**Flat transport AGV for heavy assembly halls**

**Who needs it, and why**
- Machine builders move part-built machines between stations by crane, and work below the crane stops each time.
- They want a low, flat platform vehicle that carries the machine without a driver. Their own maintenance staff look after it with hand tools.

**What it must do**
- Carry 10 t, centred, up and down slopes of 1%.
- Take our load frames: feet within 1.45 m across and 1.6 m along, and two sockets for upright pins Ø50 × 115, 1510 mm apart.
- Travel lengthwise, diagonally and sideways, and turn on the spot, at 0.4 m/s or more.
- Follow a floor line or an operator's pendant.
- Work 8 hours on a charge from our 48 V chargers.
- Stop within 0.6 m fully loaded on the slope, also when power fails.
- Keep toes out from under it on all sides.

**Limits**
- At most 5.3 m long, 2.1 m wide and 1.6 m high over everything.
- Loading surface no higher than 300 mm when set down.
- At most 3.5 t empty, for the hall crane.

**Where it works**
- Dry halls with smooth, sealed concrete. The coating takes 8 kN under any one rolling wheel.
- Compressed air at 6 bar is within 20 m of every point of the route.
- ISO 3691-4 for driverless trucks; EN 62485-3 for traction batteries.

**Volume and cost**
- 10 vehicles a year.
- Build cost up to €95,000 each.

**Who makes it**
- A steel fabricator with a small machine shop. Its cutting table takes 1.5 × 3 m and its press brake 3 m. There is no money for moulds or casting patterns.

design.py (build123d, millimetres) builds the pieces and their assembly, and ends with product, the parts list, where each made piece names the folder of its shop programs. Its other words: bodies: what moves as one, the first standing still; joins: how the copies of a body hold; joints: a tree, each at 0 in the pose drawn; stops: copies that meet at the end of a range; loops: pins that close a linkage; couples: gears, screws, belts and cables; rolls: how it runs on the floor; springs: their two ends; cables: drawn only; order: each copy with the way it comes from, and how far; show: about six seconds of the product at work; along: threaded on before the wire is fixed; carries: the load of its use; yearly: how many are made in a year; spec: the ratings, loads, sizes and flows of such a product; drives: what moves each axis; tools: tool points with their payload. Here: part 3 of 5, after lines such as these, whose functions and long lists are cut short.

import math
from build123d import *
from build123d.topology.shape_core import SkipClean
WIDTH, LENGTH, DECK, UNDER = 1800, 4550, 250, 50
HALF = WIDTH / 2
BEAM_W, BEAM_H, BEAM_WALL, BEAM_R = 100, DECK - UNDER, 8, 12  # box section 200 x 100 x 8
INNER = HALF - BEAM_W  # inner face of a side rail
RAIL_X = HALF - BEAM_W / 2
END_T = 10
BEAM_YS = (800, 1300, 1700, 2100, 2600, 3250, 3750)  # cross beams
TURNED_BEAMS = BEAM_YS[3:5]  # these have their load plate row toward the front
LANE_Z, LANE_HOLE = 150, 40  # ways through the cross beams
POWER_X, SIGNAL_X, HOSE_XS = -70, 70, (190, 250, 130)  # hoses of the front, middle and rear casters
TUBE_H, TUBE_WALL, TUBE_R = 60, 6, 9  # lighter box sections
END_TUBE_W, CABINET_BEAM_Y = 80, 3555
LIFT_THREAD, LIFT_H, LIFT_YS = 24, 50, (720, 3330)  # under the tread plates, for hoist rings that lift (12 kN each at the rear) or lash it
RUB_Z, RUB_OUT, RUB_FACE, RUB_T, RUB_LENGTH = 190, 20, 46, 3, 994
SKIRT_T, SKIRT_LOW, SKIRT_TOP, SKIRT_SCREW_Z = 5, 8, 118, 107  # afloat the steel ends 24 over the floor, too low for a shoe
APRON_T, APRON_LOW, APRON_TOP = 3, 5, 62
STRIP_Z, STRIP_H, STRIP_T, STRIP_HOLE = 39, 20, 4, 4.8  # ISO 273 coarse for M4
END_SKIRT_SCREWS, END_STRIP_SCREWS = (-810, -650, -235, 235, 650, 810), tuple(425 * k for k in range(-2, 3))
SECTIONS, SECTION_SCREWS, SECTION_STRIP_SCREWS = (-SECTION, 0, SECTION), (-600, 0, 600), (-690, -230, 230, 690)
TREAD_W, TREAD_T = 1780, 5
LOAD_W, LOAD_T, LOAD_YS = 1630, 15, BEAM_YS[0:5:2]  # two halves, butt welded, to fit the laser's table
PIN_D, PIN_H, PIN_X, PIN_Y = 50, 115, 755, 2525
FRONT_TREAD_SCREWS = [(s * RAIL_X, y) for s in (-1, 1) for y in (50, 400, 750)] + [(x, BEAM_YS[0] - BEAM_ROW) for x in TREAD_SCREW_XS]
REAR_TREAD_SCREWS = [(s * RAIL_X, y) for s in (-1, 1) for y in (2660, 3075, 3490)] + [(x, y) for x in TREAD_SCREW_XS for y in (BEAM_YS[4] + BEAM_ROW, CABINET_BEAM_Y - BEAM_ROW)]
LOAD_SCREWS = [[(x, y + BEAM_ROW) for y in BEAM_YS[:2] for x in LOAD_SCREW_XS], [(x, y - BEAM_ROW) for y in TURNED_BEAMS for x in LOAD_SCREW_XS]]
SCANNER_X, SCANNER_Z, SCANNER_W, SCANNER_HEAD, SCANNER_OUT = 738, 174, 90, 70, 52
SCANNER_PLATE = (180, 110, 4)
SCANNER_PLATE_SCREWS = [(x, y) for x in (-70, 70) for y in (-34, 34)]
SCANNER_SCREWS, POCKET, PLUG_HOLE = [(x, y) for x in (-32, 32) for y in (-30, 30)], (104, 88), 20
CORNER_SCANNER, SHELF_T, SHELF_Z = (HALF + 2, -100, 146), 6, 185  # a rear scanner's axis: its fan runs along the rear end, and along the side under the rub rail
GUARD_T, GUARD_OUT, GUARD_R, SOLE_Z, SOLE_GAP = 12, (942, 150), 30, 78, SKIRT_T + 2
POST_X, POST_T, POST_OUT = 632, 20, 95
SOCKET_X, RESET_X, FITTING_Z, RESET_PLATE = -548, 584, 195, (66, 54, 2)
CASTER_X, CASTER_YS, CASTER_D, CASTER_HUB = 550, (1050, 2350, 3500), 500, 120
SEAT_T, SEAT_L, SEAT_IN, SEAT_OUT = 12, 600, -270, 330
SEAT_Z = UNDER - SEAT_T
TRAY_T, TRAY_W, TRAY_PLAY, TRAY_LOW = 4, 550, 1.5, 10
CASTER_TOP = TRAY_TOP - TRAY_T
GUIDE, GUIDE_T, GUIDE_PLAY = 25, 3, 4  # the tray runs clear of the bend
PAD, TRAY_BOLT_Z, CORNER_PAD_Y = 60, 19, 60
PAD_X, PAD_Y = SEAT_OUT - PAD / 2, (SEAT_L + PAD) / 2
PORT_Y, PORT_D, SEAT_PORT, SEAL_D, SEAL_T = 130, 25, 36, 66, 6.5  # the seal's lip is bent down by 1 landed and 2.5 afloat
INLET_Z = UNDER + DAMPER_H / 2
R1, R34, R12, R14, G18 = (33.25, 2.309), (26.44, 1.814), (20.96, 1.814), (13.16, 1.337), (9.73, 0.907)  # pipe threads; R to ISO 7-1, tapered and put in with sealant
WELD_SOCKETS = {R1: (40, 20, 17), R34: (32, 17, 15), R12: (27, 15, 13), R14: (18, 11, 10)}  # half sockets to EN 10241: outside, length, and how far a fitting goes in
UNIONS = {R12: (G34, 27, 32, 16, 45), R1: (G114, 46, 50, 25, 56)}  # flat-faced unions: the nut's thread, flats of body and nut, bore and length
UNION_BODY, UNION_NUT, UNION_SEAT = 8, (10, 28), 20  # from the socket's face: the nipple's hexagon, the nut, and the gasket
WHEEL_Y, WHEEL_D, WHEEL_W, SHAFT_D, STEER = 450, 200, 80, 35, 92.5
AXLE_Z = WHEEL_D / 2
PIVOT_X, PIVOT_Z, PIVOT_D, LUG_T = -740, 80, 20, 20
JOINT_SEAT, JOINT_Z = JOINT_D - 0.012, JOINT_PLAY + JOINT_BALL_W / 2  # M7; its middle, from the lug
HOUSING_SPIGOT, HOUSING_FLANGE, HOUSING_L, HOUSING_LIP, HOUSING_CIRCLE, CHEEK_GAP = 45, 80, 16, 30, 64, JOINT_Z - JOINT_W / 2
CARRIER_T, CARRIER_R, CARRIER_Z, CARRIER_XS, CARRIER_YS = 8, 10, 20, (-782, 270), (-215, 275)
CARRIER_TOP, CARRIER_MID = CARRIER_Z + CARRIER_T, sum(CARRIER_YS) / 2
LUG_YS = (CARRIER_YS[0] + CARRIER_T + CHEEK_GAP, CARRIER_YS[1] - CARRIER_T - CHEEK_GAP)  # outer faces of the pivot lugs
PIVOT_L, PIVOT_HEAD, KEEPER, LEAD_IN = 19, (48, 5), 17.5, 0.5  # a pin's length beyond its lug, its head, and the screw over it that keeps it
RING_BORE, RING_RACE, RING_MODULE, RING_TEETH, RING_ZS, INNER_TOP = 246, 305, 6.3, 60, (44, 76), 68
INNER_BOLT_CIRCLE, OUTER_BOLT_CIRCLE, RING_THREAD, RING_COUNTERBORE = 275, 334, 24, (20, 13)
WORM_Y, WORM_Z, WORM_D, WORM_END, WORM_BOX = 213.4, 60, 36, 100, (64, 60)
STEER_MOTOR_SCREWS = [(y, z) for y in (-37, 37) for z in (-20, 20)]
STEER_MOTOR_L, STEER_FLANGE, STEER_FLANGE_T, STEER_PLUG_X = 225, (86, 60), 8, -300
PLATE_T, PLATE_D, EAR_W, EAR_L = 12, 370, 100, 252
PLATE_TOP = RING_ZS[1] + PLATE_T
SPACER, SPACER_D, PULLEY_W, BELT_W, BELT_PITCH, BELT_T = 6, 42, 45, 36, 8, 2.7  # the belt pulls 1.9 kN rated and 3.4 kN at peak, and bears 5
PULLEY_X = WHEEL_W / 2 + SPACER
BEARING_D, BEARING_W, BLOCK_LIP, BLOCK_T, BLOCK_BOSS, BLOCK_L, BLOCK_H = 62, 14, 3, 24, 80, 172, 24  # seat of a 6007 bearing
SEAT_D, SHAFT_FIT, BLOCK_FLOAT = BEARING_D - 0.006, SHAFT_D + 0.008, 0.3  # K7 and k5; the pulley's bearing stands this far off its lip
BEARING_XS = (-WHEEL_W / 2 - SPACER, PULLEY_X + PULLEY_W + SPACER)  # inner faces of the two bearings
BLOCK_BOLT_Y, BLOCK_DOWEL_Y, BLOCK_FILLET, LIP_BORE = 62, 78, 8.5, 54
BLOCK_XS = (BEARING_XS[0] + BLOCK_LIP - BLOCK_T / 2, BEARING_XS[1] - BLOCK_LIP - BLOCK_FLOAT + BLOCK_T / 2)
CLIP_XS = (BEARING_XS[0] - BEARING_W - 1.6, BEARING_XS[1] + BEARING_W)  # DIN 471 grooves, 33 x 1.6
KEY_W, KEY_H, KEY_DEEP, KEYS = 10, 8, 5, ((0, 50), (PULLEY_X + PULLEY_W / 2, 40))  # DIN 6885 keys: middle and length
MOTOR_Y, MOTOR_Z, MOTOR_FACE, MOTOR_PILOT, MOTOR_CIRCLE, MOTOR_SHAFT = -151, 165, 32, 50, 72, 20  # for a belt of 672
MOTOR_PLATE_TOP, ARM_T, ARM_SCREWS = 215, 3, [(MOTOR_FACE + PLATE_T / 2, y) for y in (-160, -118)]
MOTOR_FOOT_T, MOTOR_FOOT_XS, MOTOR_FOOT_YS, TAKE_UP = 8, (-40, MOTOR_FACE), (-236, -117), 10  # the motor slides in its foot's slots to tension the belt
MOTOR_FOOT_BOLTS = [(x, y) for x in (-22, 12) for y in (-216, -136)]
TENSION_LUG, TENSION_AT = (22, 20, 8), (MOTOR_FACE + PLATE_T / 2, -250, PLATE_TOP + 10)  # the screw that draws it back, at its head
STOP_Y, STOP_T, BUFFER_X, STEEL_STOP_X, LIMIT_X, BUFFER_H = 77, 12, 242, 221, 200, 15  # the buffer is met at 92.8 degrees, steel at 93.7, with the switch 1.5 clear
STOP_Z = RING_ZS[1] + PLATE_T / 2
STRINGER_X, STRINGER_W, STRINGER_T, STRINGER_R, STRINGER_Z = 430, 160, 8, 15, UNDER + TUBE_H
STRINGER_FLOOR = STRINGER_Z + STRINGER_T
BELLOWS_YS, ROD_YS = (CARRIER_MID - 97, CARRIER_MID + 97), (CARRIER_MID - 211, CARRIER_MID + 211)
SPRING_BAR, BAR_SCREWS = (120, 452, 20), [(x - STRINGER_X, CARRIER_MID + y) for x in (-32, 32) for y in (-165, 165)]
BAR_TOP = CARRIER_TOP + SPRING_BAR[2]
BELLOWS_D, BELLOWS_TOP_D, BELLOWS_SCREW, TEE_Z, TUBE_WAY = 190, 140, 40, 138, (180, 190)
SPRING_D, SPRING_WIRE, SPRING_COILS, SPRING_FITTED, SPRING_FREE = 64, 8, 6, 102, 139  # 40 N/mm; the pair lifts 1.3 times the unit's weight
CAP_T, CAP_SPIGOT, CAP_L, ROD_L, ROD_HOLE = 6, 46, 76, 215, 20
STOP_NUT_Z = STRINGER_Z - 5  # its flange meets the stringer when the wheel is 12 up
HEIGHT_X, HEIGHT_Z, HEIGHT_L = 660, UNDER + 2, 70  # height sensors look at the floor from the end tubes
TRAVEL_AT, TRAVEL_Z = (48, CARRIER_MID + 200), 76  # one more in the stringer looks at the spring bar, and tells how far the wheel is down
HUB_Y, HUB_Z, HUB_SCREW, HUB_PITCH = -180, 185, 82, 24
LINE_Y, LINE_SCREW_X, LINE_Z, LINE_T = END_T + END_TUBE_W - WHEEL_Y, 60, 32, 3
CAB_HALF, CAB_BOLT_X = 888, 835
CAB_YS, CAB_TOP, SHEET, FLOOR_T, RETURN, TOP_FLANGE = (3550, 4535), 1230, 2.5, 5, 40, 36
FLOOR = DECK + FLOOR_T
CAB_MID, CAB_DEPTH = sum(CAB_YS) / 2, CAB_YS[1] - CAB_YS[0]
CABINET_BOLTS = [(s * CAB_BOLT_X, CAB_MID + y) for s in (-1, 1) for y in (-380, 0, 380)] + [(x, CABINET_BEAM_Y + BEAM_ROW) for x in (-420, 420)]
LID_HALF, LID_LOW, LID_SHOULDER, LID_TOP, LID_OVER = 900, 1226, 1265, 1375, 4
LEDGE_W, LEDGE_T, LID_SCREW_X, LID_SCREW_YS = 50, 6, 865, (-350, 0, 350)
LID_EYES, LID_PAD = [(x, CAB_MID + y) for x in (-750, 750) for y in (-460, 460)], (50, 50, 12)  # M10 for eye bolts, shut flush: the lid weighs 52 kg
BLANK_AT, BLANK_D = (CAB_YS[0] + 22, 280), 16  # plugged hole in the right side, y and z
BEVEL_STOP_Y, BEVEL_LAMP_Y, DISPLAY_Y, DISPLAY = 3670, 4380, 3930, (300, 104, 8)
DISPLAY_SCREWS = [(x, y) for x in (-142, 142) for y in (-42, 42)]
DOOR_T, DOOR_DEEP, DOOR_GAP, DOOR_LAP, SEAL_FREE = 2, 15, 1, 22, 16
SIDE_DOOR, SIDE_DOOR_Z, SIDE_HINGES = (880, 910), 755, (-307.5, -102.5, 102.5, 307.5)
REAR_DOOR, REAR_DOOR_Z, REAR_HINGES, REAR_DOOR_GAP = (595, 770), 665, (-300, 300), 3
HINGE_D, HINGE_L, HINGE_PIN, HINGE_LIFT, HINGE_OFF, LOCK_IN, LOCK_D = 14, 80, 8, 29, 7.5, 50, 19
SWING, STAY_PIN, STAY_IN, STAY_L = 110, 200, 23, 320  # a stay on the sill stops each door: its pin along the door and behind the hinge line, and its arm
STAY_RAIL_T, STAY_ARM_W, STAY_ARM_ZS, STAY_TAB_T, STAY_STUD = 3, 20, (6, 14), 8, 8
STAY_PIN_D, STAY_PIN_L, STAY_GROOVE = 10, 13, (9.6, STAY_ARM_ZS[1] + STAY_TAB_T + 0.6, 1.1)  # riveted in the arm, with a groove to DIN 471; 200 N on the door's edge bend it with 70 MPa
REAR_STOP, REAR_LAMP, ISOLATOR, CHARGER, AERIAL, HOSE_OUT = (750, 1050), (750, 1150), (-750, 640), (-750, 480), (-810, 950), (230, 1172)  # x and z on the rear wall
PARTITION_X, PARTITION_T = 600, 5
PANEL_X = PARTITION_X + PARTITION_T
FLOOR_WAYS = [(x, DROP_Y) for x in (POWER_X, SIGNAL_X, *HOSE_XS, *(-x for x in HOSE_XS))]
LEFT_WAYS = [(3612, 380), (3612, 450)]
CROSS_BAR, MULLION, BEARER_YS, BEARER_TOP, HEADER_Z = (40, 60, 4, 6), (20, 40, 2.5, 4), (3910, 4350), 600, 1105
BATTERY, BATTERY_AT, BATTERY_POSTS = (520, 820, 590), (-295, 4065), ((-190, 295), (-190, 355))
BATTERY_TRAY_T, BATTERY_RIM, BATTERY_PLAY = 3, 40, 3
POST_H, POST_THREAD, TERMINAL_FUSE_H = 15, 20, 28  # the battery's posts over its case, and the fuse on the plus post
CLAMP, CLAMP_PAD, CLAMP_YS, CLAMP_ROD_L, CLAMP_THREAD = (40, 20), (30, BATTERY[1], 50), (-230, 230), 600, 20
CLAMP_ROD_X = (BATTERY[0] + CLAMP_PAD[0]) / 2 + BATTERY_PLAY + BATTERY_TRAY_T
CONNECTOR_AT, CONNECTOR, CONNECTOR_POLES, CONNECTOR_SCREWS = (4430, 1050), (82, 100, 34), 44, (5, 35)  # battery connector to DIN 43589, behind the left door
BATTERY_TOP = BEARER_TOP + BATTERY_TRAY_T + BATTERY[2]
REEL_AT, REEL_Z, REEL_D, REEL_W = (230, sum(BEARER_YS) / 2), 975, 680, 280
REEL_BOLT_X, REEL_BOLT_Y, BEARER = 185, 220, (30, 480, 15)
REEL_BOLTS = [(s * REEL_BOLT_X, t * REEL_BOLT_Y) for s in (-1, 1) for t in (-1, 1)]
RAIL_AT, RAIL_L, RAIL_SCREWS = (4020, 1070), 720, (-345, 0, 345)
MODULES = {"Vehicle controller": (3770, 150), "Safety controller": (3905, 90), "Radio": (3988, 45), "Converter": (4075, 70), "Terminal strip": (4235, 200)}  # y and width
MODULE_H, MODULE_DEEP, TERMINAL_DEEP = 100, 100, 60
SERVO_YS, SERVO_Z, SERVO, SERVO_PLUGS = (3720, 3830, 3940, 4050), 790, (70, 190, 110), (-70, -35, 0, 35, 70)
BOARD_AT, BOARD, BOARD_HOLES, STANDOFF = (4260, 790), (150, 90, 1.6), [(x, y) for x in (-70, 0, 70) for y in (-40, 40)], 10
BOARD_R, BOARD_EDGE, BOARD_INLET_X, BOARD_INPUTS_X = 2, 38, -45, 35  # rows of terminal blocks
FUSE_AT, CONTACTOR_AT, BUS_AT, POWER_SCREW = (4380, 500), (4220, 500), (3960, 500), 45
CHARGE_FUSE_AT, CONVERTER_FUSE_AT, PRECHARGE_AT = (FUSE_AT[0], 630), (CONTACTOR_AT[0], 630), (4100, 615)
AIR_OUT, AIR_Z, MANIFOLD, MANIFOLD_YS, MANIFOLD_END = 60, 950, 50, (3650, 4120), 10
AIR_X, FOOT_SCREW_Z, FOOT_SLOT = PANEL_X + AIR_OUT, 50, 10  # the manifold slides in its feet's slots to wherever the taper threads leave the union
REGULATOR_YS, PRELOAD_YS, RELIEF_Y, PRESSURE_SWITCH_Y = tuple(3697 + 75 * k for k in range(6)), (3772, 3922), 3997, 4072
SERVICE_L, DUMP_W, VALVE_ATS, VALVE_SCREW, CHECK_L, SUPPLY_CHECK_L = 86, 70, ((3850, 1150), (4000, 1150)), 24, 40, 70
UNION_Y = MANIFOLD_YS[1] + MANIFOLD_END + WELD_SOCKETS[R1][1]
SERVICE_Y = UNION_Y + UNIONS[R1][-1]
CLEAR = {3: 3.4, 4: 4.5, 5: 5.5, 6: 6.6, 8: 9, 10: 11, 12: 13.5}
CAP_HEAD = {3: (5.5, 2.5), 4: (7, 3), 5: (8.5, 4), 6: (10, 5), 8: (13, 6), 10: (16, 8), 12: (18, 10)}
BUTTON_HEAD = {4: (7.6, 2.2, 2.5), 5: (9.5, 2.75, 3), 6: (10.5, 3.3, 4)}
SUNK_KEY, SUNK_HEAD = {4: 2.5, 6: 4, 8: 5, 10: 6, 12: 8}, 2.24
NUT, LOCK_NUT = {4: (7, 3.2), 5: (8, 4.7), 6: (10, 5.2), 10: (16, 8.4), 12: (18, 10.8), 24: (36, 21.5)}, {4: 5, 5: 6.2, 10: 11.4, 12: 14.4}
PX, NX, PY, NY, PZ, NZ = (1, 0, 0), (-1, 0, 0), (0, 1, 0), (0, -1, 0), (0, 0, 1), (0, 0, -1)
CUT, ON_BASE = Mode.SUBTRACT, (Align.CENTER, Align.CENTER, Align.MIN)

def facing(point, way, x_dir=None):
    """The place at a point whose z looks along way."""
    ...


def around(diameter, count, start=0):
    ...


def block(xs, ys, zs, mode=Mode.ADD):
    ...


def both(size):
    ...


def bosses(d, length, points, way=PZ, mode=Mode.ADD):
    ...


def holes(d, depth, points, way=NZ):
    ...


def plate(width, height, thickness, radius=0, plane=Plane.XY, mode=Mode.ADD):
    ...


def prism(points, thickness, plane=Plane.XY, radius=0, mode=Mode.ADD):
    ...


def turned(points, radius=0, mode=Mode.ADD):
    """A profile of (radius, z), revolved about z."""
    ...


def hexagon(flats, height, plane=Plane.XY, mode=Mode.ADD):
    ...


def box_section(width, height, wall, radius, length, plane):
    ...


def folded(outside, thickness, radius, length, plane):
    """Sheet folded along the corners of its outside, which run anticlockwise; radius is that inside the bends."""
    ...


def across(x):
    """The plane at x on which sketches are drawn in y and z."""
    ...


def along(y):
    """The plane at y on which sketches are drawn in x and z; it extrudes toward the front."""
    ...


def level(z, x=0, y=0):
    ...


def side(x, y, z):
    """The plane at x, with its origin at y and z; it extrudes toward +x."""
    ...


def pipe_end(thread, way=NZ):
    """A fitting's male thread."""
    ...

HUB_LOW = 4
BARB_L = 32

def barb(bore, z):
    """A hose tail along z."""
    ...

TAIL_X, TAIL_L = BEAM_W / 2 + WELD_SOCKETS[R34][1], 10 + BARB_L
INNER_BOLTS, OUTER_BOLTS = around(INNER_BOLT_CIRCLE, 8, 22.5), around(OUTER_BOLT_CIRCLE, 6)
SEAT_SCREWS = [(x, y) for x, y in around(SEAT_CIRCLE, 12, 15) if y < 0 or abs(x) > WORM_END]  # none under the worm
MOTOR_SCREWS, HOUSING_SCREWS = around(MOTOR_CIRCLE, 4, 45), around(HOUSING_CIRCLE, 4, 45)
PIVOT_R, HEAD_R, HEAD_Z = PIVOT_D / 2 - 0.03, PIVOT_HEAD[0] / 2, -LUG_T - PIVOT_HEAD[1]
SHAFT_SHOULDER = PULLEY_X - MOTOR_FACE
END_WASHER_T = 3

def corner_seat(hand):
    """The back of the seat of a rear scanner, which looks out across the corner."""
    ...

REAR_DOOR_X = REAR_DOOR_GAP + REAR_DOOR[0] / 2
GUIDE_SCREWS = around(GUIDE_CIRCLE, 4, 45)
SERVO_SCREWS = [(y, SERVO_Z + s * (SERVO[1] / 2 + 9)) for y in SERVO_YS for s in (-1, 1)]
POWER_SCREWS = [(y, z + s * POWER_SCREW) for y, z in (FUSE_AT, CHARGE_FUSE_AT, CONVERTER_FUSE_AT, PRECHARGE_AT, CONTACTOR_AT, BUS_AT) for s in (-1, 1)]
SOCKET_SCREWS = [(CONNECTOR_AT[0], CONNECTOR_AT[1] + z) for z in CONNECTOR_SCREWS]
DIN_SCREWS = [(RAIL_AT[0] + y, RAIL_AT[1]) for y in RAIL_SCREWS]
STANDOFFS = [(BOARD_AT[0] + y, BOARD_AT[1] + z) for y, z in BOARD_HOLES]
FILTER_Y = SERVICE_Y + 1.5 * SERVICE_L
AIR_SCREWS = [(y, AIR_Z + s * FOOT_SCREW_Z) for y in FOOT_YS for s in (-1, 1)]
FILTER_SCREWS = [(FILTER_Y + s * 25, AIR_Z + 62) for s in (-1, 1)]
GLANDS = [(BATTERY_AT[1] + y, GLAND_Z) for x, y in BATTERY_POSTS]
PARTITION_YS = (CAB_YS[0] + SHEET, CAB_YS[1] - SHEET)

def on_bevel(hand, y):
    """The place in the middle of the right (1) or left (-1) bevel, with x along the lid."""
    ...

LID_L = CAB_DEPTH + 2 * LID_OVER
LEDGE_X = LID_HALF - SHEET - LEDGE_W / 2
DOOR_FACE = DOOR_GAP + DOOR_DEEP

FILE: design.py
REEL_AXLE, REEL_SWITCH = REEL_Z - BEARER_TOP - BEARER[2], (REEL_W / 2 + 39, -70, 290)
SWIVEL_PORT = (REEL_W / 2 + 65, 60, REEL_AXLE)


def make_reel_stand():
    with BuildPart() as stand:
        plate(400, 480, 6, 10)
        plate(260, 360, 6, 20, mode=CUT)
        for x in (-REEL_W / 2 - 14, REEL_W / 2 + 8):
            prism([(-200, 6), (200, 6), (45, REEL_AXLE + 45), (-45, REEL_AXLE + 45)], 6, across(x))
        bosses(40, REEL_W + 28, [(-REEL_W / 2 - 14, 0, REEL_AXLE)], PX)
        bosses(240, 45, [(-REEL_W / 2 - 14, 0, REEL_AXLE)], NX)  # spring motor
        bosses(56, 75, [(REEL_W / 2 + 14, 0, REEL_AXLE)], PX)  # swivel
        bosses(42, SWIVEL_PORT[1], [SWIVEL_PORT], NY)
        holes(R1[0], WELD_SOCKETS[R1][1], [SWIVEL_PORT], NY)
        plate(50, 60, 80, 4, level(REEL_SWITCH[2] - 80, *REEL_SWITCH[:2]))  # geared switch for the last turns
        holes(CLEAR[10], 6, [(x, y, 6) for x, y in REEL_BOLTS])
    return stand.part


WOUND_D = 580


def make_reel_drum():
    w, r, turn = REEL_W / 2, WOUND_D / 2, (REEL_W - 8) / 8
    coils = [p for k in range(8) for p in ((r - 10, 4 - w + turn * k), (r, 13 - w + turn * k), (r, turn - 5 - w + turn * k))]
    with BuildPart() as drum:
        turned([(20.2, -w), (REEL_D / 2, -w), (REEL_D / 2, 4 - w), *coils, (r - 10, w - 4), (REEL_D / 2, w - 4), (REEL_D / 2, w), (20.2, w)])
        turned([(40, 4 - w), (190, 4 - w), (190, w - 4), (40, w - 4)], mode=CUT)
        holes(60, REEL_W, [(x, y, w) for x, y in around(240, 4)])
    return drum.part


def make_din_rail():
    """Top hat rail 35 x 7.5, EN 60715."""
    half = [(13.5, 0), (13.5, 6.5), (17.5, 6.5), (17.5, 7.5), (12.5, 7.5), (12.5, 1)]
    with BuildPart() as rail:
        prism(half + [(-y, z) for y, z in half[::-1]], RAIL_L, across(-RAIL_L / 2))
        holes(CLEAR[5], 1, [(x, 0, 1) for x in RAIL_SCREWS])
    return rail.part


def module(width, height=MODULE_H, deep=MODULE_DEEP):
    """A unit that clips on the rail, with a row of terminals above and below."""
    with BuildPart() as unit:
        block(both(width), both(height), (4.5, deep * 0.6))
        block(both(width), both(height * 0.6), (deep * 0.6, deep))
        block(both(width), both(27.4), (4.5, 6.5), CUT)
        block(both(width), both(35), (6.5, 7.5), CUT)
        count = int(width // 10) - 1
        holes(4, 5, [(10 * (k - (count - 1) / 2), s * height * 0.4, deep * 0.6) for k in range(count) for s in (-1, 1)])
    return unit.part


def make_servo_drive():
    w, h, deep = SERVO
    with BuildPart() as drive:
        plate(w, h + 36, 4, 4)
        block(both(w), both(h), (4, deep))
        with Locations(*[(x, 0, 22) for x in (-24, -12, 0, 12, 24)]):
            Box(7, h, 30, mode=CUT)  # heat sink
        with Locations(*[(0, y, deep) for y in SERVO_PLUGS]):
            Box(24, 22, 16)  # plugs
        holes(CLEAR[5], 4, [(0, s * (h / 2 + 9), 4) for s in (-1, 1)])
    return drive.part


POWER_DEEP = 50


def power_unit(width, studs, dome=0):
    with BuildPart() as unit:
        plate(min(width, 50), 2 * POWER_SCREW + 16, 4, 4)
        plate(width, 66, POWER_DEEP - 14, 5)
        bosses(10, POWER_DEEP, [(x, y, 0) for x, y in studs])
        if dome:
            bosses(dome, POWER_DEEP + 20, [(0, 0, 0)])
        holes(CLEAR[5], 4, [(0, s * POWER_SCREW, 4) for s in (-1, 1)])
    return unit.part


END_STUDS, BUS_STUDS = [(-42, 0), (42, 0)], [(30 * k, y) for k in range(-3, 4) for y in (-18, 18)]


def make_output_board():
    with BuildPart() as board:
        plate(*BOARD, BOARD_R)
        holes(3.2, BOARD[2], [(x, y, BOARD[2]) for x, y in BOARD_HOLES])
    return board.part


def make_standoff():
    with BuildPart() as standoff:
        hexagon(5.5, STANDOFF)
        bosses(3, 6, [(0, 0, 0)], NZ)
        holes(3, 7, [(0, 0, STANDOFF)])
    return standoff.part


MANIFOLD_L, SMALL_PORT_YS = MANIFOLD_YS[1] - MANIFOLD_YS[0], (*PRELOAD_YS, RELIEF_Y, PRESSURE_SWITCH_Y)


def make_manifold():
    """About its own axis."""
    with BuildPart() as tube:
        box_section(MANIFOLD, MANIFOLD, TUBE_WALL, TUBE_R, MANIFOLD_L, along(MANIFOLD_YS[1]))
        holes(18, TUBE_WALL, [(0, y, -MANIFOLD / 2) for y in REGULATOR_YS], PZ)
        holes(10, TUBE_WALL, [(0, y, MANIFOLD / 2) for y in SMALL_PORT_YS])
    return tube.part


def make_manifold_inlet():
    with BuildPart() as end:
        plate(MANIFOLD, MANIFOLD, MANIFOLD_END, TUBE_R)
        holes(28, MANIFOLD_END, [(0, 0, MANIFOLD_END)])
    return end.part


def make_manifold_cap():
    with BuildPart() as end:
        plate(MANIFOLD, MANIFOLD, MANIFOLD_END, TUBE_R)
    return end.part


FOOT_T = 3


def make_manifold_foot():
    """A channel on the partition (z = 0), whose legs are welded to the manifold."""
    w, high = 28, AIR_OUT - MANIFOLD / 2
    with BuildPart() as foot:
        folded([(-w, high), (-w, 0), (w, 0), (w, high)], FOOT_T, FOOT_T, 2 * FOOT_SCREW_Z + 24, along(FOOT_SCREW_Z + 12))
        with BuildSketch():
            with Locations(*[(0, s * FOOT_SCREW_Z) for s in (-1, 1)]):
                SlotCenterToCenter(FOOT_SLOT, CLEAR[5])
        extrude(amount=FOOT_T, mode=CUT)
    return foot.part


def union_nipple(thread):
    """It is screwed into the socket at z = 0."""
    nut_thread, flats, _, bore, length = UNIONS[thread]
    with BuildPart() as nipple:
        pipe_end(thread)
        hexagon(flats, UNION_BODY)
        bosses(nut_thread[0], UNION_SEAT, [(0, 0, 0)])
        holes(bore, length, [(0, 0, UNION_SEAT)])
    return nipple.part


def union_nut(thread):
    """The nut turns on its tail, which stands still with what is screwed into it; the two and their gasket are drawn as one"""
    (nut_thread, flats, nut_flats, bore, length), (low, top) = UNIONS[thread], UNION_NUT
    with BuildPart() as union:
        hexagon(nut_flats, top - low, level(low))
        hexagon(flats, length - top, level(top))
        holes(nut_thread[0], UNION_SEAT, [(0, 0, 0)], PZ)
        holes(thread[0], WELD_SOCKETS[thread][1], [(0, 0, length)])
        holes(bore, length, [(0, 0, length)])
    return union.part


REGULATOR_W, SMALL_REGULATOR_W, REGULATOR_L, SMALL_REGULATOR_L, GAUGE_Z, PUSH_IN_L = 50, 42, 104, 92, 30, 20
REGULATOR_PLUGS = [(REGULATOR_W / 2 + 70, y, REGULATOR_L - 30) for y in (-13, 13)]


def regulator_body(port, width, length):
    """It is screwed into z = 0, and its outlet points to +z."""
    pipe_end(port)
    hexagon(port[0] + 6, 8)
    plate(width, width, length - 8, 6, level(8))


def make_caster_regulator():
    with BuildPart() as body:
        regulator_body(R12, REGULATOR_W, REGULATOR_L)
        barb(19, REGULATOR_L)
        holes(16, 2 * REGULATOR_L, [(0, 0, REGULATOR_L + BARB_L)])
        plate(REGULATOR_W - 4, 70, 58, 4, side(REGULATOR_W / 2, 0, REGULATOR_L - 45))  # pilot valves and electronics
        bosses(14, 12, REGULATOR_PLUGS, NX)
    return body.part


def make_preload_regulator():
    """Gauge and knob look along +x."""
    width, knob_z = SMALL_REGULATOR_W, SMALL_REGULATOR_L - SMALL_REGULATOR_W / 2
    with BuildPart() as body:
        regulator_body(R14, width, SMALL_REGULATOR_L)
        bosses(14, PUSH_IN_L, [(0, 0, SMALL_REGULATOR_L)])  # push-in fitting to ISO 14743, for the same tube of 8 outside as the preload valve's
        holes(8, PUSH_IN_L - 2, [(0, 0, SMALL_REGULATOR_L + PUSH_IN_L)])
        holes(6, 2 * SMALL_REGULATOR_L, [(0, 0, SMALL_REGULATOR_L + PUSH_IN_L)])
        bosses(width - 8, 48, [(width / 2, 0, knob_z)], PX)
        holes(4, 24, [(width / 2 + 48, y, knob_z + z) for y, z in around(width - 7, 8)], NX)
        holes(G18[0], 10, [(width / 2, 0, GAUGE_Z)], NX)
    return body.part


def make_check_valve():
    with BuildPart() as valve:
        pipe_end(R14)
        hexagon(19, CHECK_L)
        holes(R14[0], 12, [(0, 0, CHECK_L)])
        holes(7, 2 * CHECK_L, [(0, 0, CHECK_L)])
    return valve.part


def make_supply_check_valve():
    """On the reel's outlet: a burst or pulled hose doesn't drain the casters."""
    with BuildPart() as valve:
        pipe_end(R1)
        hexagon(41, SUPPLY_CHECK_L)
        barb(25, SUPPLY_CHECK_L)
        holes(20, 2 * SUPPLY_CHECK_L, [(0, 0, SUPPLY_CHECK_L + BARB_L)])
    return valve.part


def make_gauge():
    with BuildPart() as gauge:
        turned([(0, -8), (G18[0] / 2, -8), (G18[0] / 2, 0), (7, 0), (7, 8), (20, 8), (20, 30), (18, 30), (18, 28), (0, 28)])
    return gauge.part


def make_pressure_switch():
    with BuildPart() as switch:
        pipe_end(R14)
        turned([(0, 0), (12, 0), (12, 12), (16, 14), (16, 60), (7, 62), (7, 72), (0, 72)])
    return switch.part


def make_relief_valve():
    with BuildPart() as valve:
        pipe_end(R14)
        turned([(0, 0), (9, 0), (9, 44), (4, 46), (4, 54), (8, 54), (8, 60), (0, 60)])
        hexagon(19, 10)
        holes(5, 18, [(-9, 0, 20)], PX)
    return valve.part


def service_body(width):
    """An R1 unit along y, from its male end at y = 0 to its female end; x points from the partition."""
    pipe_end(R1, way=NY)
    hexagon(41, SERVICE_L, along(SERVICE_L))
    plate(width, width, SERVICE_L - 16, 8, along(SERVICE_L - 8))


def service_bore():
    holes(25, 2 * SERVICE_L, [(0, SERVICE_L, 0)], NY)
    holes(R1[0], WELD_SOCKETS[R1][1], [(0, SERVICE_L, 0)], NY)


PILOT_PORT, EXHAUST_PORT = (DUMP_W / 2, SERVICE_L / 2, 0), (0, SERVICE_L / 2, -DUMP_W / 2)


def make_dump_valve():
    with BuildPart() as valve:
        service_body(DUMP_W)
        block(both(36), (25, 61), (35, 95))  # coil
        holes(G18[0], 10, [PILOT_PORT], NX)
        holes(R12[0], WELD_SOCKETS[R12][1], [EXHAUST_PORT], PZ)
        service_bore()
    return valve.part

def make_vent_delay():
    """A check valve, a small reservoir and a needle: it keeps the dump valve's pilot air for 3 s after the coil has dropped."""
    with BuildPart() as timer:
        bosses(G18[0], 8, [(0, 0, 0)], NZ)
        hexagon(14, 8)
        turned([(0, 8), (20, 8), (20, 58), (12, 60), (12, 72), (0, 72)])
    return timer.part


def make_exhaust_throttle():
    with BuildPart() as throttle:
        pipe_end(R12)
        hexagon(27, 10)
        turned([(0, 10), (13, 10), (13, 50), (4, 52), (4, 64), (0, 64)])  # sintered silencer, and the needle
        hexagon(13, 4, level(52))  # its lock nut
    return throttle.part


def make_filter():
    with BuildPart() as unit:
        service_body(76)
        bosses(66, 140, [(0, SERVICE_L / 2, -38)], NZ)  # bowl
        bosses(14, 160, [(0, SERVICE_L / 2, -38)], NZ)
        block((-AIR_OUT, -AIR_OUT + 4), (8, SERVICE_L - 8), (-20, 72))  # its wall bracket
        block((-AIR_OUT, 0), (8, SERVICE_L - 8), (-20, 20))
        holes(CLEAR[5], 4, [(-AIR_OUT, y - FILTER_Y + SERVICE_L / 2, z - AIR_Z) for y, z in FILTER_SCREWS], PX)
        service_bore()
    return unit.part


def make_ball_valve():
    with BuildPart() as valve:
        service_body(48)
        bosses(16, 48, [(0, SERVICE_L / 2, 0)], PX)
        block((48, 53), (SERVICE_L / 2 - 12, SERVICE_L / 2 + 95), both(22))  # lever, open
        service_bore()
    return valve.part


def make_inlet_elbow():
    with BuildPart() as elbow:
        pipe_end(R1, way=NY)
        plate(42, 42, 56, 6, along(56))
        bosses(25, AIR_OUT + 30, [(0, 35, 0)], NX)
        holes(21, SERVICE_L, [(0, 45, 0)], NY)
        holes(20, AIR_OUT + 30, [(0, 35, 0)], NX)
    return elbow.part


def make_preload_valve():
    with BuildPart() as valve:
        plate(64, 34, 22, 2)
        block((32, 74), both(26), (2, 30))  # coil
        bosses(14, 66, [(0, -33, 11)], PY)  # push-in fittings
        holes(CLEAR[4], 22, [(s * VALVE_SCREW, 0, 22) for s in (-1, 1)])
        holes(R14[0], 12, [(0, 0, 22)])  # second port of its outlet
    return valve.part


# ======== Standard parts


def cap_screw(d, length):
    head, key_size = CAP_HEAD[d]
    with BuildPart() as screw:
        turned([(0, -length), (d / 2 - 0.5, -length), (d / 2, 0.5 - length), (d / 2, 0), (head / 2, 0), (head / 2, 0.9 * d), (head / 2 - 0.1 * d, d), (0, d)])
        hexagon(key_size, 0.55 * d, level(0.45 * d), CUT)
    return screw.part


def button_screw(d, length):
    head, high, key_size = BUTTON_HEAD[d]
    with BuildPart() as screw:
        with BuildSketch(Plane.XZ):
            with BuildLine():
                Polyline((0.2 * head, high), (0, high), (0, -length), (d / 2 - 0.5, -length), (d / 2, 0.5 - length), (d / 2, 0), (head / 2, 0), (head / 2, 0.15 * high))
                ThreePointArc((head / 2, 0.15 * high), (0.37 * head, 0.7 * high), (0.2 * head, high))
            make_face()
        revolve(axis=Axis.Z)
        hexagon(key_size, 0.65 * high, level(0.35 * high), CUT)
    return screw.part


def sunk_screw(d, length):
    with BuildPart() as screw:
        turned([(0, -length), (0.4 * d, -length), (d / 2, 0.1 * d - length), (d / 2, -(SUNK_HEAD - 1) * d / 2), (SUNK_HEAD * d / 2, 0), (0, 0)])
        hexagon(SUNK_KEY[d], 0.4 * d, level(-0.4 * d), CUT)
    return screw.part


def hexagon_bolt(d, length):
    with BuildPart() as bolt:
        add(rod(d, (-length, 1)))
        hexagon(NUT[d][0], 0.64 * d)
    return bolt.part


def set_screw(d, length):
    with BuildPart() as screw:
        add(rod(d, (-length, 0)))
        hexagon(d / 2, 0.4 * d, level(-0.4 * d), CUT)
    return screw.part


def nut(d):
    flats, high = NUT[d]
    with BuildPart() as part:
        hexagon(flats, high)
        turned([(d / 2, 0), (flats / 2, 0), (0.6 * flats, 0.1 * flats), (0.6 * flats, high - 0.1 * flats), (flats / 2, high), (d / 2, high)], mode=Mode.INTERSECT)
    return part.part


def lock_nut(d):
    (flats, high), top = NUT[d], LOCK_NUT[d]
    with BuildPart() as part:
        add(nut(d))
        turned([(d / 2, high), (0.47 * flats, high), (0.4 * flats, top), (d / 2, top)])
    return part.part


def make_flange_nut():
    with BuildPart() as part:
        add(lock_nut(12))
        turned([(6, 0), (13, 0), (13, 1.8), (9, 3.6), (6, 3.6)])
    return part.part


def rod(d, zs):
    with BuildPart() as part:
        turned([(0, zs[0]), (d / 2 - 0.5, zs[0]), (d / 2, zs[0] + 0.5), (d / 2, zs[1] - 0.5), (d / 2 - 0.5, zs[1]), (0, zs[1])])
    return part.part


# ======== Where the copies stand

HERE = [Location()]
HANDS = (-1, 1)
ENDS = [Location(), Location((0, LENGTH, 0), 180)]  # the rear end is the front end turned round
UNITS = [end * Pos(0, WHEEL_Y, 0) for end in ENDS]
CASTERS = [Location((hand * CASTER_X, y, 0), 90 - 90 * hand) for y in CASTER_YS for hand in HANDS]


def within(frames, places):
    return [frame * place for frame in frames for place in places]


def at(points, way=PZ):
    return [facing(p, way) for p in points]


def on_ends(out):
    return [Location((0, -out, 0), 180), Location((0, LENGTH + out, 0), 0)]


def on_sides(out, y=LENGTH / 2):
    return [Location((hand * (HALF + out), y, 0), -90 * hand) for hand in HANDS]


def side_sections(out):
    return within(on_sides(out), [Pos(x, 0, 0) for x in SECTIONS])


def on_front(x, z, out=0):
    return facing((x, -out, z), NY, PX)


def on_rear(x, z, out=0):
    return facing((x, CAB_YS[1] + out, z), PY, NX)


def on_panel(hand, y, z, out=0):
    return facing((hand * (PANEL_X + out), y, z), (hand, 0, 0), (0, hand, 0))


def behind(places, depth):
    """Turned over, on the back of a panel of that thickness."""
    return within(places, [facing((0, 0, -depth), NZ)])


def at_rear_corners(z):
    """A flat piece about that height, and the same turned over."""
    return [ENDS[1] * Location((0, 0, z), (0, 90 - 90 * hand, 0)) for hand in HANDS]


def hinges(flat):
    """Upright on their lines, with the welding flat toward that side of the door's frame."""
    return [facing(line + Vector(0, 0, z), PZ, (door * Pos(flat)).position - door.position) for door, line, zs in zip(DOORS, HINGE_LINES, DOOR_HINGES) for z in zs]


def on_axle(x):
    return facing((x, 0, AXLE_Z), PX, PY)


SCANNER_PLATES = within(ENDS, [on_front(x, SCANNER_Z) for x in both(2 * SCANNER_X)])
SCANNER_SEATS = SCANNER_PLATES[:2] + [ENDS[1] * corner_seat(hand) for hand in HANDS]
STRINGERS = within(UNITS, [Pos(hand * STRINGER_X, 0, 0) for hand in HANDS])
PIVOTS = [facing((PIVOT_X, y, PIVOT_Z), (0, hand, 0), PZ) for hand, y in zip(HANDS, LUG_YS)]
BLOCKS = [facing((x - hand * BLOCK_T / 2, 0, AXLE_Z), (hand, 0, 0), (0, hand, 0)) for hand, x in zip(HANDS, BLOCK_XS)]
BEARINGS = [place * Pos(0, 0, BLOCK_LIP + off) for place, off in zip(BLOCKS, (0, BLOCK_FLOAT))]
WORM = facing((-WORM_END, WORM_Y, WORM_Z), PX, PY)
GEARBOX = facing((MOTOR_FACE, MOTOR_Y, MOTOR_Z), PX, PY)
RODS = [Pos(-STRINGER_X, y, 0) for y in ROD_YS]
BELLOWS = [Pos(-STRINGER_X, y, 0) for y in BELLOWS_YS]
TRAVEL_SENSORS = within(UNITS, [Pos(TRAVEL_AT[0] - STRINGER_X, TRAVEL_AT[1], 0)])
HUB = facing((STRINGER_X + STRINGER_W / 2, HUB_Y, HUB_Z), PX, PY)
LIMIT_FACE = STOP_Y - BUFFER_H + 3  # the switch trips at the range's end, before the buffer
SWITCHES = [facing((hand * LIMIT_X, LIMIT_FACE, STOP_Z), PY) for hand in HANDS]
HEIGHT_SENSORS = within(ENDS, [Pos(x, END_T + END_TUBE_W / 2, 0) for x in both(2 * HEIGHT_X)])
STOPS = [on_bevel(hand, BEVEL_STOP_Y) for hand in HANDS] + [on_rear(hand * REAR_STOP[0], REAR_STOP[1]) for hand in HANDS]
LAMPS = [on_bevel(hand, BEVEL_LAMP_Y) for hand in HANDS] + [on_rear(hand * REAR_LAMP[0], REAR_LAMP[1]) for hand in HANDS]
RESETS = within(ENDS, [on_front(RESET_X, FITTING_Z)])
SOCKETS = within(ENDS, [on_front(SOCKET_X, FITTING_Z)])
# Doors: left, right, rear left, rear right; the side doors hinge at their front edge, the rear doors outside
DOORS = [facing((hand * CAB_HALF, CAB_MID, SIDE_DOOR_Z), (hand, 0, 0), PY) for hand in HANDS] + [facing((hand * REAR_DOOR_X, CAB_YS[1], REAR_DOOR_Z), PY, (-hand, 0, 0)) for hand in HANDS]
DOOR_SIZES, DOOR_HINGES = 2 * [SIDE_DOOR] + 2 * [REAR_DOOR], 2 * [SIDE_HINGES] + 2 * [REAR_HINGES]
HINGE_LINES = [(place * Pos(-size[0] / 2 - HINGE_OFF, 0, HINGE_OFF)).position for place, size in zip(DOORS, DOOR_SIZES)]
LOCKS = [place * Pos(size[0] / 2 - LOCK_IN, 0, DOOR_FACE) for place, size in zip(DOORS, DOOR_SIZES)]
STAYS = [facing(line + (door * Pos(STAY_PIN, 0, -STAY_IN)).position - door.position - Vector(0, 0, size[1] / 2 - DOOR_LAP), PZ, door.x_axis.direction) for door, line, size in zip(DOORS, HINGE_LINES, DOOR_SIZES)]
BATTERY_PLACE, REEL = Pos(*BATTERY_AT, BEARER_TOP), Pos(*REEL_AT, BEARER_TOP + BEARER[2])
CLAMP_PADS = [BATTERY_PLACE * Pos(hand * CLAMP_ROD_X, 0, 0) for hand in HANDS]
CLAMP_RODS = within(CLAMP_PADS, [Pos(0, y, CLAMP_PAD[2]) for y in CLAMP_YS])
SUPPLY_CHECK = REEL * facing(SWIVEL_PORT, PY)
AIR_LINE = Pos(AIR_X, 0, AIR_Z)
SERVICE = [AIR_LINE * Pos(0, SERVICE_Y + k * SERVICE_L, 0) for k in range(4)]
LARGE_PORTS = [facing((AIR_X, y, AIR_Z - MANIFOLD / 2), NZ, PX) for y in REGULATOR_YS]
SMALL_PORTS = [facing((AIR_X, y, AIR_Z + MANIFOLD / 2), PZ, PX) for y in SMALL_PORT_YS]
LARGE_FITTINGS, SMALL_FITTINGS = (within(ports, [Pos(0, 0, WELD_SOCKETS[thread][1])]) for ports, thread in ((LARGE_PORTS, R12), (SMALL_PORTS, R14)))
REGULATORS, SUPPLY_UNION = within(LARGE_FITTINGS, [Pos(0, 0, UNIONS[R12][-1])]), AIR_LINE * facing((0, UNION_Y, 0), PY)
PRELOAD_REGULATORS = within(SMALL_FITTINGS[:2], [Pos(0, 0, CHECK_L)])
LANES = [(x, y) for x, reach in ((POWER_X, 0), (SIGNAL_X, 0), *((s * x, y) for x, y in zip(HOSE_XS, CASTER_YS) for s in HANDS)) for y in BEAM_YS[:-1] if y > reach]
LANES += [(x, BEAM_YS[-1]) for x in (POWER_X, SIGNAL_X)]
STRINGER_WAYS = [facing((hand * STRINGER_X + wall * STRINGER_W / 2, *TUBE_WAY), (-wall, 0, 0)) for hand, wall in ((-1, 1), (1, -1), (1, 1))]

PLACES = {
    "Left side rail": [Pos(-RAIL_X, 0, 0)],
    "Right side rail": [Pos(RAIL_X, 0, 0)],
    "Cross beam": [Location((0, y, 0), 180 * (y in TURNED_BEAMS)) for y in BEAM_YS],
    "End tube": within(ENDS, [Pos(0, END_T + END_TUBE_W / 2, 0)]),
    "Cabinet beam": [Pos(0, CABINET_BEAM_Y, 0)],
    "End plate": ENDS,
    "End rub rail": within(on_ends(0), [Pos(0, 0, RUB_Z)]),
    "Side rub rail": within(on_sides(0), [Pos(x, 0, RUB_Z) for x in both(LENGTH / 2)]),
    "Rub rail cap": within(on_ends(0), [Pos(x, 0, RUB_Z) for x in both(RUB_LENGTH + RUB_T)]),
    "Corner block": within(ENDS, [facing((hand * HALF, 0, RUB_Z), NY, (hand, 0, 0)) for hand in HANDS]),
    "Stringer": STRINGERS,
    "Pivot lug": within(UNITS, [Pos(PIVOT_X, y - hand * LUG_T / 2, PIVOT_Z) for hand, y in zip(HANDS, LUG_YS)]),
    "Loop bracket": UNITS,
    "Lifting block": [Pos(hand * (INNER - PAD / 2), y, DECK) for y in LIFT_YS for hand in HANDS],
    "Scanner hood": at_rear_corners(DECK - GUARD_T / 2),
    "Scanner sole": at_rear_corners(SOLE_Z + GUARD_T / 2),
    "Guard post": [ENDS[1] * Pos(hand * POST_X, 0, 0) for hand in HANDS],
    "Caster seat": CASTERS,
    "Damping tube": CASTERS,
    "Inlet socket": within(CASTERS, at([(-BEAM_W / 2, 0, INLET_Z)], NX)),
    "Tray guide": within(CASTERS, [Location(((SEAT_IN + SEAT_OUT) / 2, hand * (TRAY_W / 2 + GUIDE_PLAY + GUIDE_T), SEAT_Z - GUIDE), 90 + 90 * hand) for hand in HANDS]),
    "Rest pad": within(CASTERS, [Pos(PAD_X, hand * PAD_Y, 0) for hand in HANDS]) + within(ENDS, [Location((hand * (CASTER_X + PAD_X), CORNER_PAD_Y, 0), 90 - 90 * hand) for hand in HANDS]),
    "Caster tray": CASTERS,
    "Air caster back": CASTERS,
    "Air caster membrane": CASTERS,
    "Inlet seal": within(CASTERS, [Pos(0, PORT_Y, CASTER_TOP)]),
    "Tray nut": within(CASTERS, at([(0, 0, CASTER_TOP)], NZ)),
    "Caster bolt, thread lock": within(CASTERS, at([(0, 0, HUB_LOW)], NZ)),
    "Tray bolt, thread lock": within(CASTERS, at([(SEAT_OUT + TRAY_T, hand * PAD_Y, TRAY_BOLT_Z) for hand in HANDS], PX)),
    "Hose tail": within(CASTERS, at([(-TAIL_X, 0, INLET_Z)], NX)),
    "Beam grommet": at([(x, y - BEAM_W / 2, LANE_Z) for x, y in LANES], PY),
    # Drive units
    "Carrier": UNITS,
    "Seat ring": UNITS,
    "Seat screw, thread lock": within(UNITS, at([(x, y, CARRIER_TOP) for x, y in SEAT_SCREWS])),
    "Spring bar": UNITS,
    "Bar screw, thread lock": within(UNITS, at([(x, y, CARRIER_Z) for x, y in BAR_SCREWS], NZ)),
    "Stop plate": within(UNITS, [Location((0, STOP_Y + STOP_T / 2, 0), 90 - 90 * hand) for hand in HANDS]),
    "Steering buffer": within(UNITS, at([(hand * BUFFER_X, STOP_Y, STOP_Z) for hand in HANDS], NY)),
    "Steering stop screw, thread lock": within(UNITS, at([(hand * STEEL_STOP_X, STOP_Y, STOP_Z) for hand in HANDS], NY)),
    "Steering limit switch": within(UNITS, SWITCHES),
    "Limit switch nut": within(UNITS, at([(hand * LIMIT_X, STOP_Y + STOP_T, STOP_Z) for hand in HANDS], PY)),
    "Pivot housing": within(UNITS, within(PIVOTS, [Pos(0, 0, CHEEK_GAP)])),
    "Pivot housing screw, thread lock": within(UNITS, within(PIVOTS, [Pos(x, y, CHEEK_GAP + HOUSING_L) for x, y in HOUSING_SCREWS])),
    "Pivot bearing outer ring": within(UNITS, within(PIVOTS, [Pos(0, 0, JOINT_Z)])),
    "Pivot bearing inner ring": within(UNITS, within(PIVOTS, [Pos(0, 0, JOINT_Z)])),
    "Pivot pin": within(UNITS, PIVOTS),
    "Pivot screw, thread lock": within(UNITS, within(PIVOTS, at([(KEEPER, 0, HEAD_Z)], NZ))),
    "Slewing drive housing": UNITS,
    "Slewing ring": UNITS,
    "Steering worm": within(UNITS, [WORM]),
    "Housing bolt, thread lock": within(UNITS, at([(x, y, INNER_TOP - RING_COUNTERBORE[1]) for x, y in INNER_BOLTS])),
    "Steering motor": within(UNITS, [WORM]),
    "Steering motor shaft": within(UNITS, [WORM]),
    "Steering motor screw, thread lock": within(UNITS, at([(-WORM_END - STEER_FLANGE_T, WORM_Y + y, WORM_Z + z) for y, z in STEER_MOTOR_SCREWS], NX)),
    "Wheel plate": UNITS,
    "Tension lug": within(UNITS, [facing(TENSION_AT, PY, PX)]),
    "Motor plate": UNITS,
    "Motor foot": UNITS,
    "Foot washer": within(UNITS, at([(x, y, PLATE_TOP + MOTOR_FOOT_T) for x, y in MOTOR_FOOT_BOLTS])),
    "Foot bolt, thread lock": within(UNITS, at([(x, y, PLATE_TOP + MOTOR_FOOT_T + 2) for x, y in MOTOR_FOOT_BOLTS])),
    "Tension screw, thread lock": within(UNITS, at([TENSION_AT], NY)),
    "Cable arm": UNITS,
    "Arm screw, thread lock": within(UNITS, at([(x, y, MOTOR_PLATE_TOP + ARM_T) for x, y in ARM_SCREWS])),
    "Ring bolt, thread lock": within(UNITS, at([(x, y, PLATE_TOP) for x, y in OUTER_BOLTS])),
    "Bearing block": within(UNITS, BLOCKS),
    "Block screw, thread lock": within(UNITS, at([(x, hand * BLOCK_BOLT_Y, PLATE_TOP + BLOCK_H) for x in BLOCK_XS for hand in HANDS])),
    "Block dowel": within(UNITS, at([(x, hand * BLOCK_DOWEL_Y, RING_ZS[1] + 1) for x in BLOCK_XS for hand in HANDS])),
    "Wheel bearing outer ring": within(UNITS, BEARINGS),
    "Wheel bearing inner ring": within(UNITS, BEARINGS),
    "Wheel shaft": within(UNITS, [on_axle(0)]),
    "Wheel key": within(UNITS, [on_axle(KEYS[0][0]) * Pos(0, SHAFT_D / 2 - KEY_DEEP, 0)]),
    "Pulley key": within(UNITS, [on_axle(KEYS[1][0]) * Pos(0, SHAFT_D / 2 - KEY_DEEP, 0)]),
    "Spacer": within(UNITS, [on_axle(x) for x in (BEARING_XS[0], WHEEL_W / 2, PULLEY_X + PULLEY_W)]),
    "Shaft circlip": within(UNITS, [on_axle(x + 0.05) for x in CLIP_XS]),
    "Wheel centre": within(UNITS, [on_axle(0)]),
    "Tyre": within(UNITS, [on_axle(0)]),
    "Wheel pulley": within(UNITS, [on_axle(PULLEY_X)]),
    "Motor pulley": within(UNITS, [GEARBOX * Pos(0, 0, SHAFT_SHOULDER)]),
    "Pulley washer": within(UNITS, [GEARBOX * Pos(0, 0, SHAFT_SHOULDER + PULLEY_W)]),
    "Pulley screw, thread lock": within(UNITS, [GEARBOX * Pos(0, 0, SHAFT_SHOULDER + PULLEY_W + END_WASHER_T)]),
    "Toothed belt": UNITS,
    "Traction motor": within(UNITS, [GEARBOX]),
    "Traction motor shaft": within(UNITS, [GEARBOX]),
    "Traction motor screw, thread lock": within(UNITS, [GEARBOX * Pos(x, y, PLATE_T) for x, y in MOTOR_SCREWS]),
    "Air spring bellows": within(UNITS, BELLOWS),
    "Air spring piston": within(UNITS, BELLOWS),
    "Air spring screw, thread lock": within(UNITS, within(BELLOWS, [Pos(0, hand * BELLOWS_SCREW, STRINGER_FLOOR) for hand in HANDS])),
    "Spring rod": within(UNITS, within(RODS, [Pos(0, 0, CARRIER_TOP + 0.5 + ROD_L)])),
    "Rod nut": within(UNITS, within(RODS, [Pos(0, 0, z) for z in (BAR_TOP, STRINGER_FLOOR + SPRING_FITTED + CAP_T)])),
    "Stop nut": within(UNITS, within(RODS, at([(0, 0, STOP_NUT_Z)], NZ))),
    "Return spring": within(UNITS, within(RODS, [Pos(0, 0, STRINGER_FLOOR)])),
    "Rod buffer": within(UNITS, within(RODS, at([(0, 0, STRINGER_FLOOR + SPRING_FITTED - CAP_L)], NZ))),
    "Spring cap": within(UNITS, within(RODS, at([(0, 0, STRINGER_FLOOR + SPRING_FITTED)], NZ))),
    "Line sensor bracket": within(UNITS, [Pos(0, LINE_Y, 0)]),
    "Line sensor": within(UNITS, [Pos(0, LINE_Y, 0)]),
    "Line sensor screw, thread lock": within(UNITS, at([(hand * LINE_SCREW_X, LINE_Y + LINE_T, LINE_Z) for hand in HANDS], PY)),
    "Bracket screw, thread lock": within(UNITS, at([(hand * LINE_SCREW_X, LINE_Y + LINE_T, UNDER + TUBE_H / 2) for hand in HANDS], PY)),
    "Height sensor": [place * Pos(0, 0, HEIGHT_Z) for place in HEIGHT_SENSORS],
    "Height sensor nut": [place * Pos(0, 0, UNDER + TUBE_H) for place in HEIGHT_SENSORS],
    "Travel sensor": within(TRAVEL_SENSORS, [Pos(0, 0, TRAVEL_Z)]),
    "Travel sensor nut": within(TRAVEL_SENSORS, [Pos(0, 0, STRINGER_FLOOR)]),
    "Sensor hub": within(UNITS, [HUB]),
    "Hub screw": within(UNITS, [HUB * Pos(hand * HUB_SCREW, 0, 6) for hand in HANDS]),
    "Grommet": at([(x, y, FLOOR) for x, y in FLOOR_WAYS], NZ),
    "Stringer grommet": within(UNITS, STRINGER_WAYS),
    # Deck, skirts and fittings
    "Front tread plate": [Pos(0, 0, DECK)],
    "Rear tread plate": [Pos(0, 0, DECK)],
    "Tread screw": at([(x, y, DECK + TREAD_T) for x, y in FRONT_TREAD_SCREWS + REAR_TREAD_SCREWS]),
    "Front load plate": [Pos(0, 0, DECK)],
    "Rear load plate": [Pos(0, 0, DECK)],
    "Load plate screw": at([(x, y, DECK + LOAD_T) for half in LOAD_SCREWS for x, y in half]),
    "Load pin": at([(x, PIN_Y, DECK + LOAD_T) for x in both(2 * PIN_X)]),
    "Pin nut": [facing((x, PIN_Y, DECK), NZ, PX) for x in both(2 * PIN_X)],
    "End skirt": on_ends(0),
    "Side skirt": side_sections(0),
    "End skirt screw, thread lock": within(on_ends(SKIRT_T), at([(x, 0, SKIRT_SCREW_Z) for x in END_SKIRT_SCREWS], PY)),
    "Side skirt screw, thread lock": within(side_sections(SKIRT_T), at([(x, 0, SKIRT_SCREW_Z) for x in SECTION_SCREWS], PY)),
    "End apron": on_ends(SKIRT_T),
    "Side apron": side_sections(SKIRT_T),
    "End edge strip": on_ends(SKIRT_T + APRON_T),
    "Side edge strip": side_sections(SKIRT_T + APRON_T),
    "End strip screw, thread lock": within(on_ends(SKIRT_T + APRON_T + STRIP_T), at([(x, 0, STRIP_Z) for x in END_STRIP_SCREWS], PY)),
    "Side strip screw, thread lock": within(side_sections(SKIRT_T + APRON_T + STRIP_T), at([(x, 0, STRIP_Z) for x in SECTION_STRIP_SCREWS], PY)),
    "Scanner plate": SCANNER_PLATES,
    "Scanner shelf": at_rear_corners(SHELF_Z + SHELF_T / 2),
    "Scanner seat": SCANNER_SEATS[2:],
    "Scanner grommet": SCANNER_PLATES[2:],
    "Safety scanner": within(SCANNER_SEATS, [Pos(0, 0, SCANNER_PLATE[2])]),
    "Scanner screw, thread lock": within(SCANNER_SEATS, at([(x, y, 0) for x, y in SCANNER_SCREWS], NZ)),
    "Scanner plate screw, thread lock": within(SCANNER_PLATES, [Pos(x, y, SCANNER_PLATE[2]) for x, y in SCANNER_PLATE_SCREWS]),
    "Pendant socket": SOCKETS,
    "Charging socket": [on_rear(*CHARGER)],
    "Socket nut": behind(SOCKETS, END_T) + behind([on_rear(*CHARGER)], SHEET),
    "Reset plate": RESETS,
    "Reset button": within(RESETS, [Pos(0, 0, RESET_PLATE[2])]),
    "Panel nut": behind(RESETS, END_T) + behind(STOPS + LAMPS + [on_rear(*AERIAL)], SHEET),
    # Cabinet
    "Cabinet floor": HERE,
    "Cabinet front": HERE,
    "Cabinet rear": HERE,
    "Cabinet side": [Location((hand * CAB_HALF, CAB_MID, 0), 90 - 90 * hand) for hand in HANDS],
    "Left partition": [Pos(-PANEL_X, 0, 0)],
    "Right partition": [Pos(PARTITION_X, 0, 0)],
    "Cross bar": [Pos(0, y, BEARER_TOP - CROSS_BAR[1] / 2) for y in BEARER_YS] + [Pos(0, PARTITION_YS[1] - CROSS_BAR[0] / 2, HEADER_Z)],
    "Mullion": [Pos(0, PARTITION_YS[1] - MULLION[1] / 2, 0)],
    "Cabinet bolt, thread lock": at([(x, y, FLOOR) for x, y in CABINET_BOLTS]),
    "Partition grommet": at([(-PANEL_X, y, z) for y, z in LEFT_WAYS], PX),
    "Partition seal": [Pos(-PANEL_X, 0, 0)],
    "Cable entry": [Pos(-PANEL_X, 0, 0)],
    "Battery gland": at([(-PARTITION_X, y, z) for y, z in GLANDS], PX),
    "Hole plug": at([(CAB_HALF, *BLANK_AT)], PX),
    "Lid": HERE,
    "Lid front": [Pos(0, CAB_MID - (LID_L - SHEET) / 2, 0)],
    "Lid rear": [Pos(0, CAB_MID + (LID_L - SHEET) / 2, 0)],
    "Lid ledge": [Location((hand * LEDGE_X, CAB_MID, CAB_TOP), 90 - 90 * hand) for hand in HANDS],
    "Lid pad": [Pos(x, y, LID_TOP - SHEET - LID_PAD[2]) for x, y in LID_EYES],
    "Lid plug, thread lock": at([(x, y, LID_TOP) for x, y in LID_EYES]),
    "Lid screw, thread lock": at([(hand * LID_SCREW_X, CAB_MID + y, CAB_TOP - SHEET) for hand in HANDS for y in LID_SCREW_YS], NZ),
    "Side door": DOORS[:2],
    "Rear door": DOORS[2:],
    "Side door seal": DOORS[:2],
    "Rear door seal": DOORS[2:],
    "Hinge pin half": hinges(NZ),
    "Hinge cap half": hinges(PX),
    "Stay rail": STAYS,
    "Stay arm": STAYS,
    "Stay tab": [facing(stay.position + Vector(0, 0, STAY_ARM_ZS[1] + 0.2), PZ, door.z_axis.direction) for stay, door in zip(STAYS, DOORS)],
    "Stay circlip": within(STAYS, [Pos(0, 0, STAY_GROOVE[1] + 0.05)]),
    "Lock barrel": LOCKS,
    "Lock cam": LOCKS,
    "Lock nut": behind(LOCKS, DOOR_T),
    "Emergency stop body": STOPS,
    "Emergency stop head": STOPS,
    "Warning lamp": LAMPS,
    "Operator panel": [on_bevel(1, DISPLAY_Y)],

    "Operator panel screw": [on_bevel(1, DISPLAY_Y) * Pos(x, y, DISPLAY[2]) for x, y in DISPLAY_SCREWS],
    "Operator panel nut": behind([on_bevel(1, DISPLAY_Y) * Pos(x, y, 0) for x, y in DISPLAY_SCREWS], SHEET),
    "Isolator handle": [on_rear(*ISOLATOR)],
    "Isolator contacts": [on_rear(*ISOLATOR)],
    "Aerial": [on_rear(*AERIAL)],
    "Hose guide": [on_rear(*HOSE_OUT)],
    "Hose guide screw": behind([on_rear(*HOSE_OUT) * Pos(x, y, 0) for x, y in GUIDE_SCREWS], SHEET),
    "Hose coupling": [on_rear(*HOSE_OUT)],
    "Battery tray": [BATTERY_PLACE],
    "Battery": [BATTERY_PLACE * Pos(0, 0, BATTERY_TRAY_T)],
    "Terminal fuse": [Pos(*BATTERY_AT, BATTERY_TOP + POST_H) * Pos(*BATTERY_POSTS[1], 0)],
    "Battery socket": [on_panel(-1, *CONNECTOR_AT)],
    "Battery plug": [on_panel(-1, *CONNECTOR_AT)],
    "Battery socket screw, thread lock": [on_panel(-1, y, z, CONNECTOR[2]) for y, z in SOCKET_SCREWS],
    "Battery clamp": [Pos(BATTERY_AT[0], BATTERY_AT[1] + y, BATTERY_TOP) for y in CLAMP_YS],
    "Clamp pad": CLAMP_PADS,
    "Clamp rod": within(CLAMP_RODS, [Pos(0, 0, CLAMP_ROD_L - CLAMP_THREAD)]),
    "Clamp nut": within(CLAMP_RODS, [Pos(0, 0, z) for z in (0, BATTERY_TOP + CLAMP[1] - BEARER_TOP - CLAMP_PAD[2])]),
    "Reel bearer": [REEL * Pos(x, 0, -BEARER[2]) for x in both(2 * REEL_BOLT_X)],
    "Reel stand": [REEL],
    "Reel drum": [REEL * facing((0, 0, REEL_AXLE), PX)],
    "Reel bolt, thread lock": [REEL * Pos(x, y, 6) for x, y in REEL_BOLTS],
    "Supply check valve": [SUPPLY_CHECK],
    "Mounting rail": [on_panel(-1, *RAIL_AT)],
    "Rail screw, thread lock": [on_panel(-1, y, z, 1) for y, z in DIN_SCREWS],
    **{name: [on_panel(-1, y, RAIL_AT[1])] for name, (y, width) in MODULES.items()},
    "Servo drive": [on_panel(-1, y, SERVO_Z) for y in SERVO_YS],
    "Main fuse": [on_panel(-1, *FUSE_AT)],
    "Charge fuse": [on_panel(-1, *CHARGE_FUSE_AT)],
    "Converter fuse": [on_panel(-1, *CONVERTER_FUSE_AT)],
    "Precharge relay": [on_panel(-1, *PRECHARGE_AT)],
    "Main contactor": [on_panel(-1, *CONTACTOR_AT)],
    "Distribution block": [on_panel(-1, *BUS_AT)],
    "Panel screw, thread lock": [on_panel(-1, y, z, 4) for y, z in SERVO_SCREWS + POWER_SCREWS] + [on_panel(1, y, z, FOOT_T) for y, z in AIR_SCREWS] + [on_panel(1, y, z, 4) for y, z in FILTER_SCREWS],
    "Output board": [on_panel(-1, *BOARD_AT, STANDOFF)],
    "Standoff": [on_panel(-1, y, z) for y, z in STANDOFFS],
    "Board screw": [on_panel(-1, y, z, STANDOFF + BOARD[2]) for y, z in STANDOFFS],
    "Manifold": [AIR_LINE],
    "Manifold cap": [AIR_LINE * facing((0, MANIFOLD_YS[0], 0), NY, PX)],
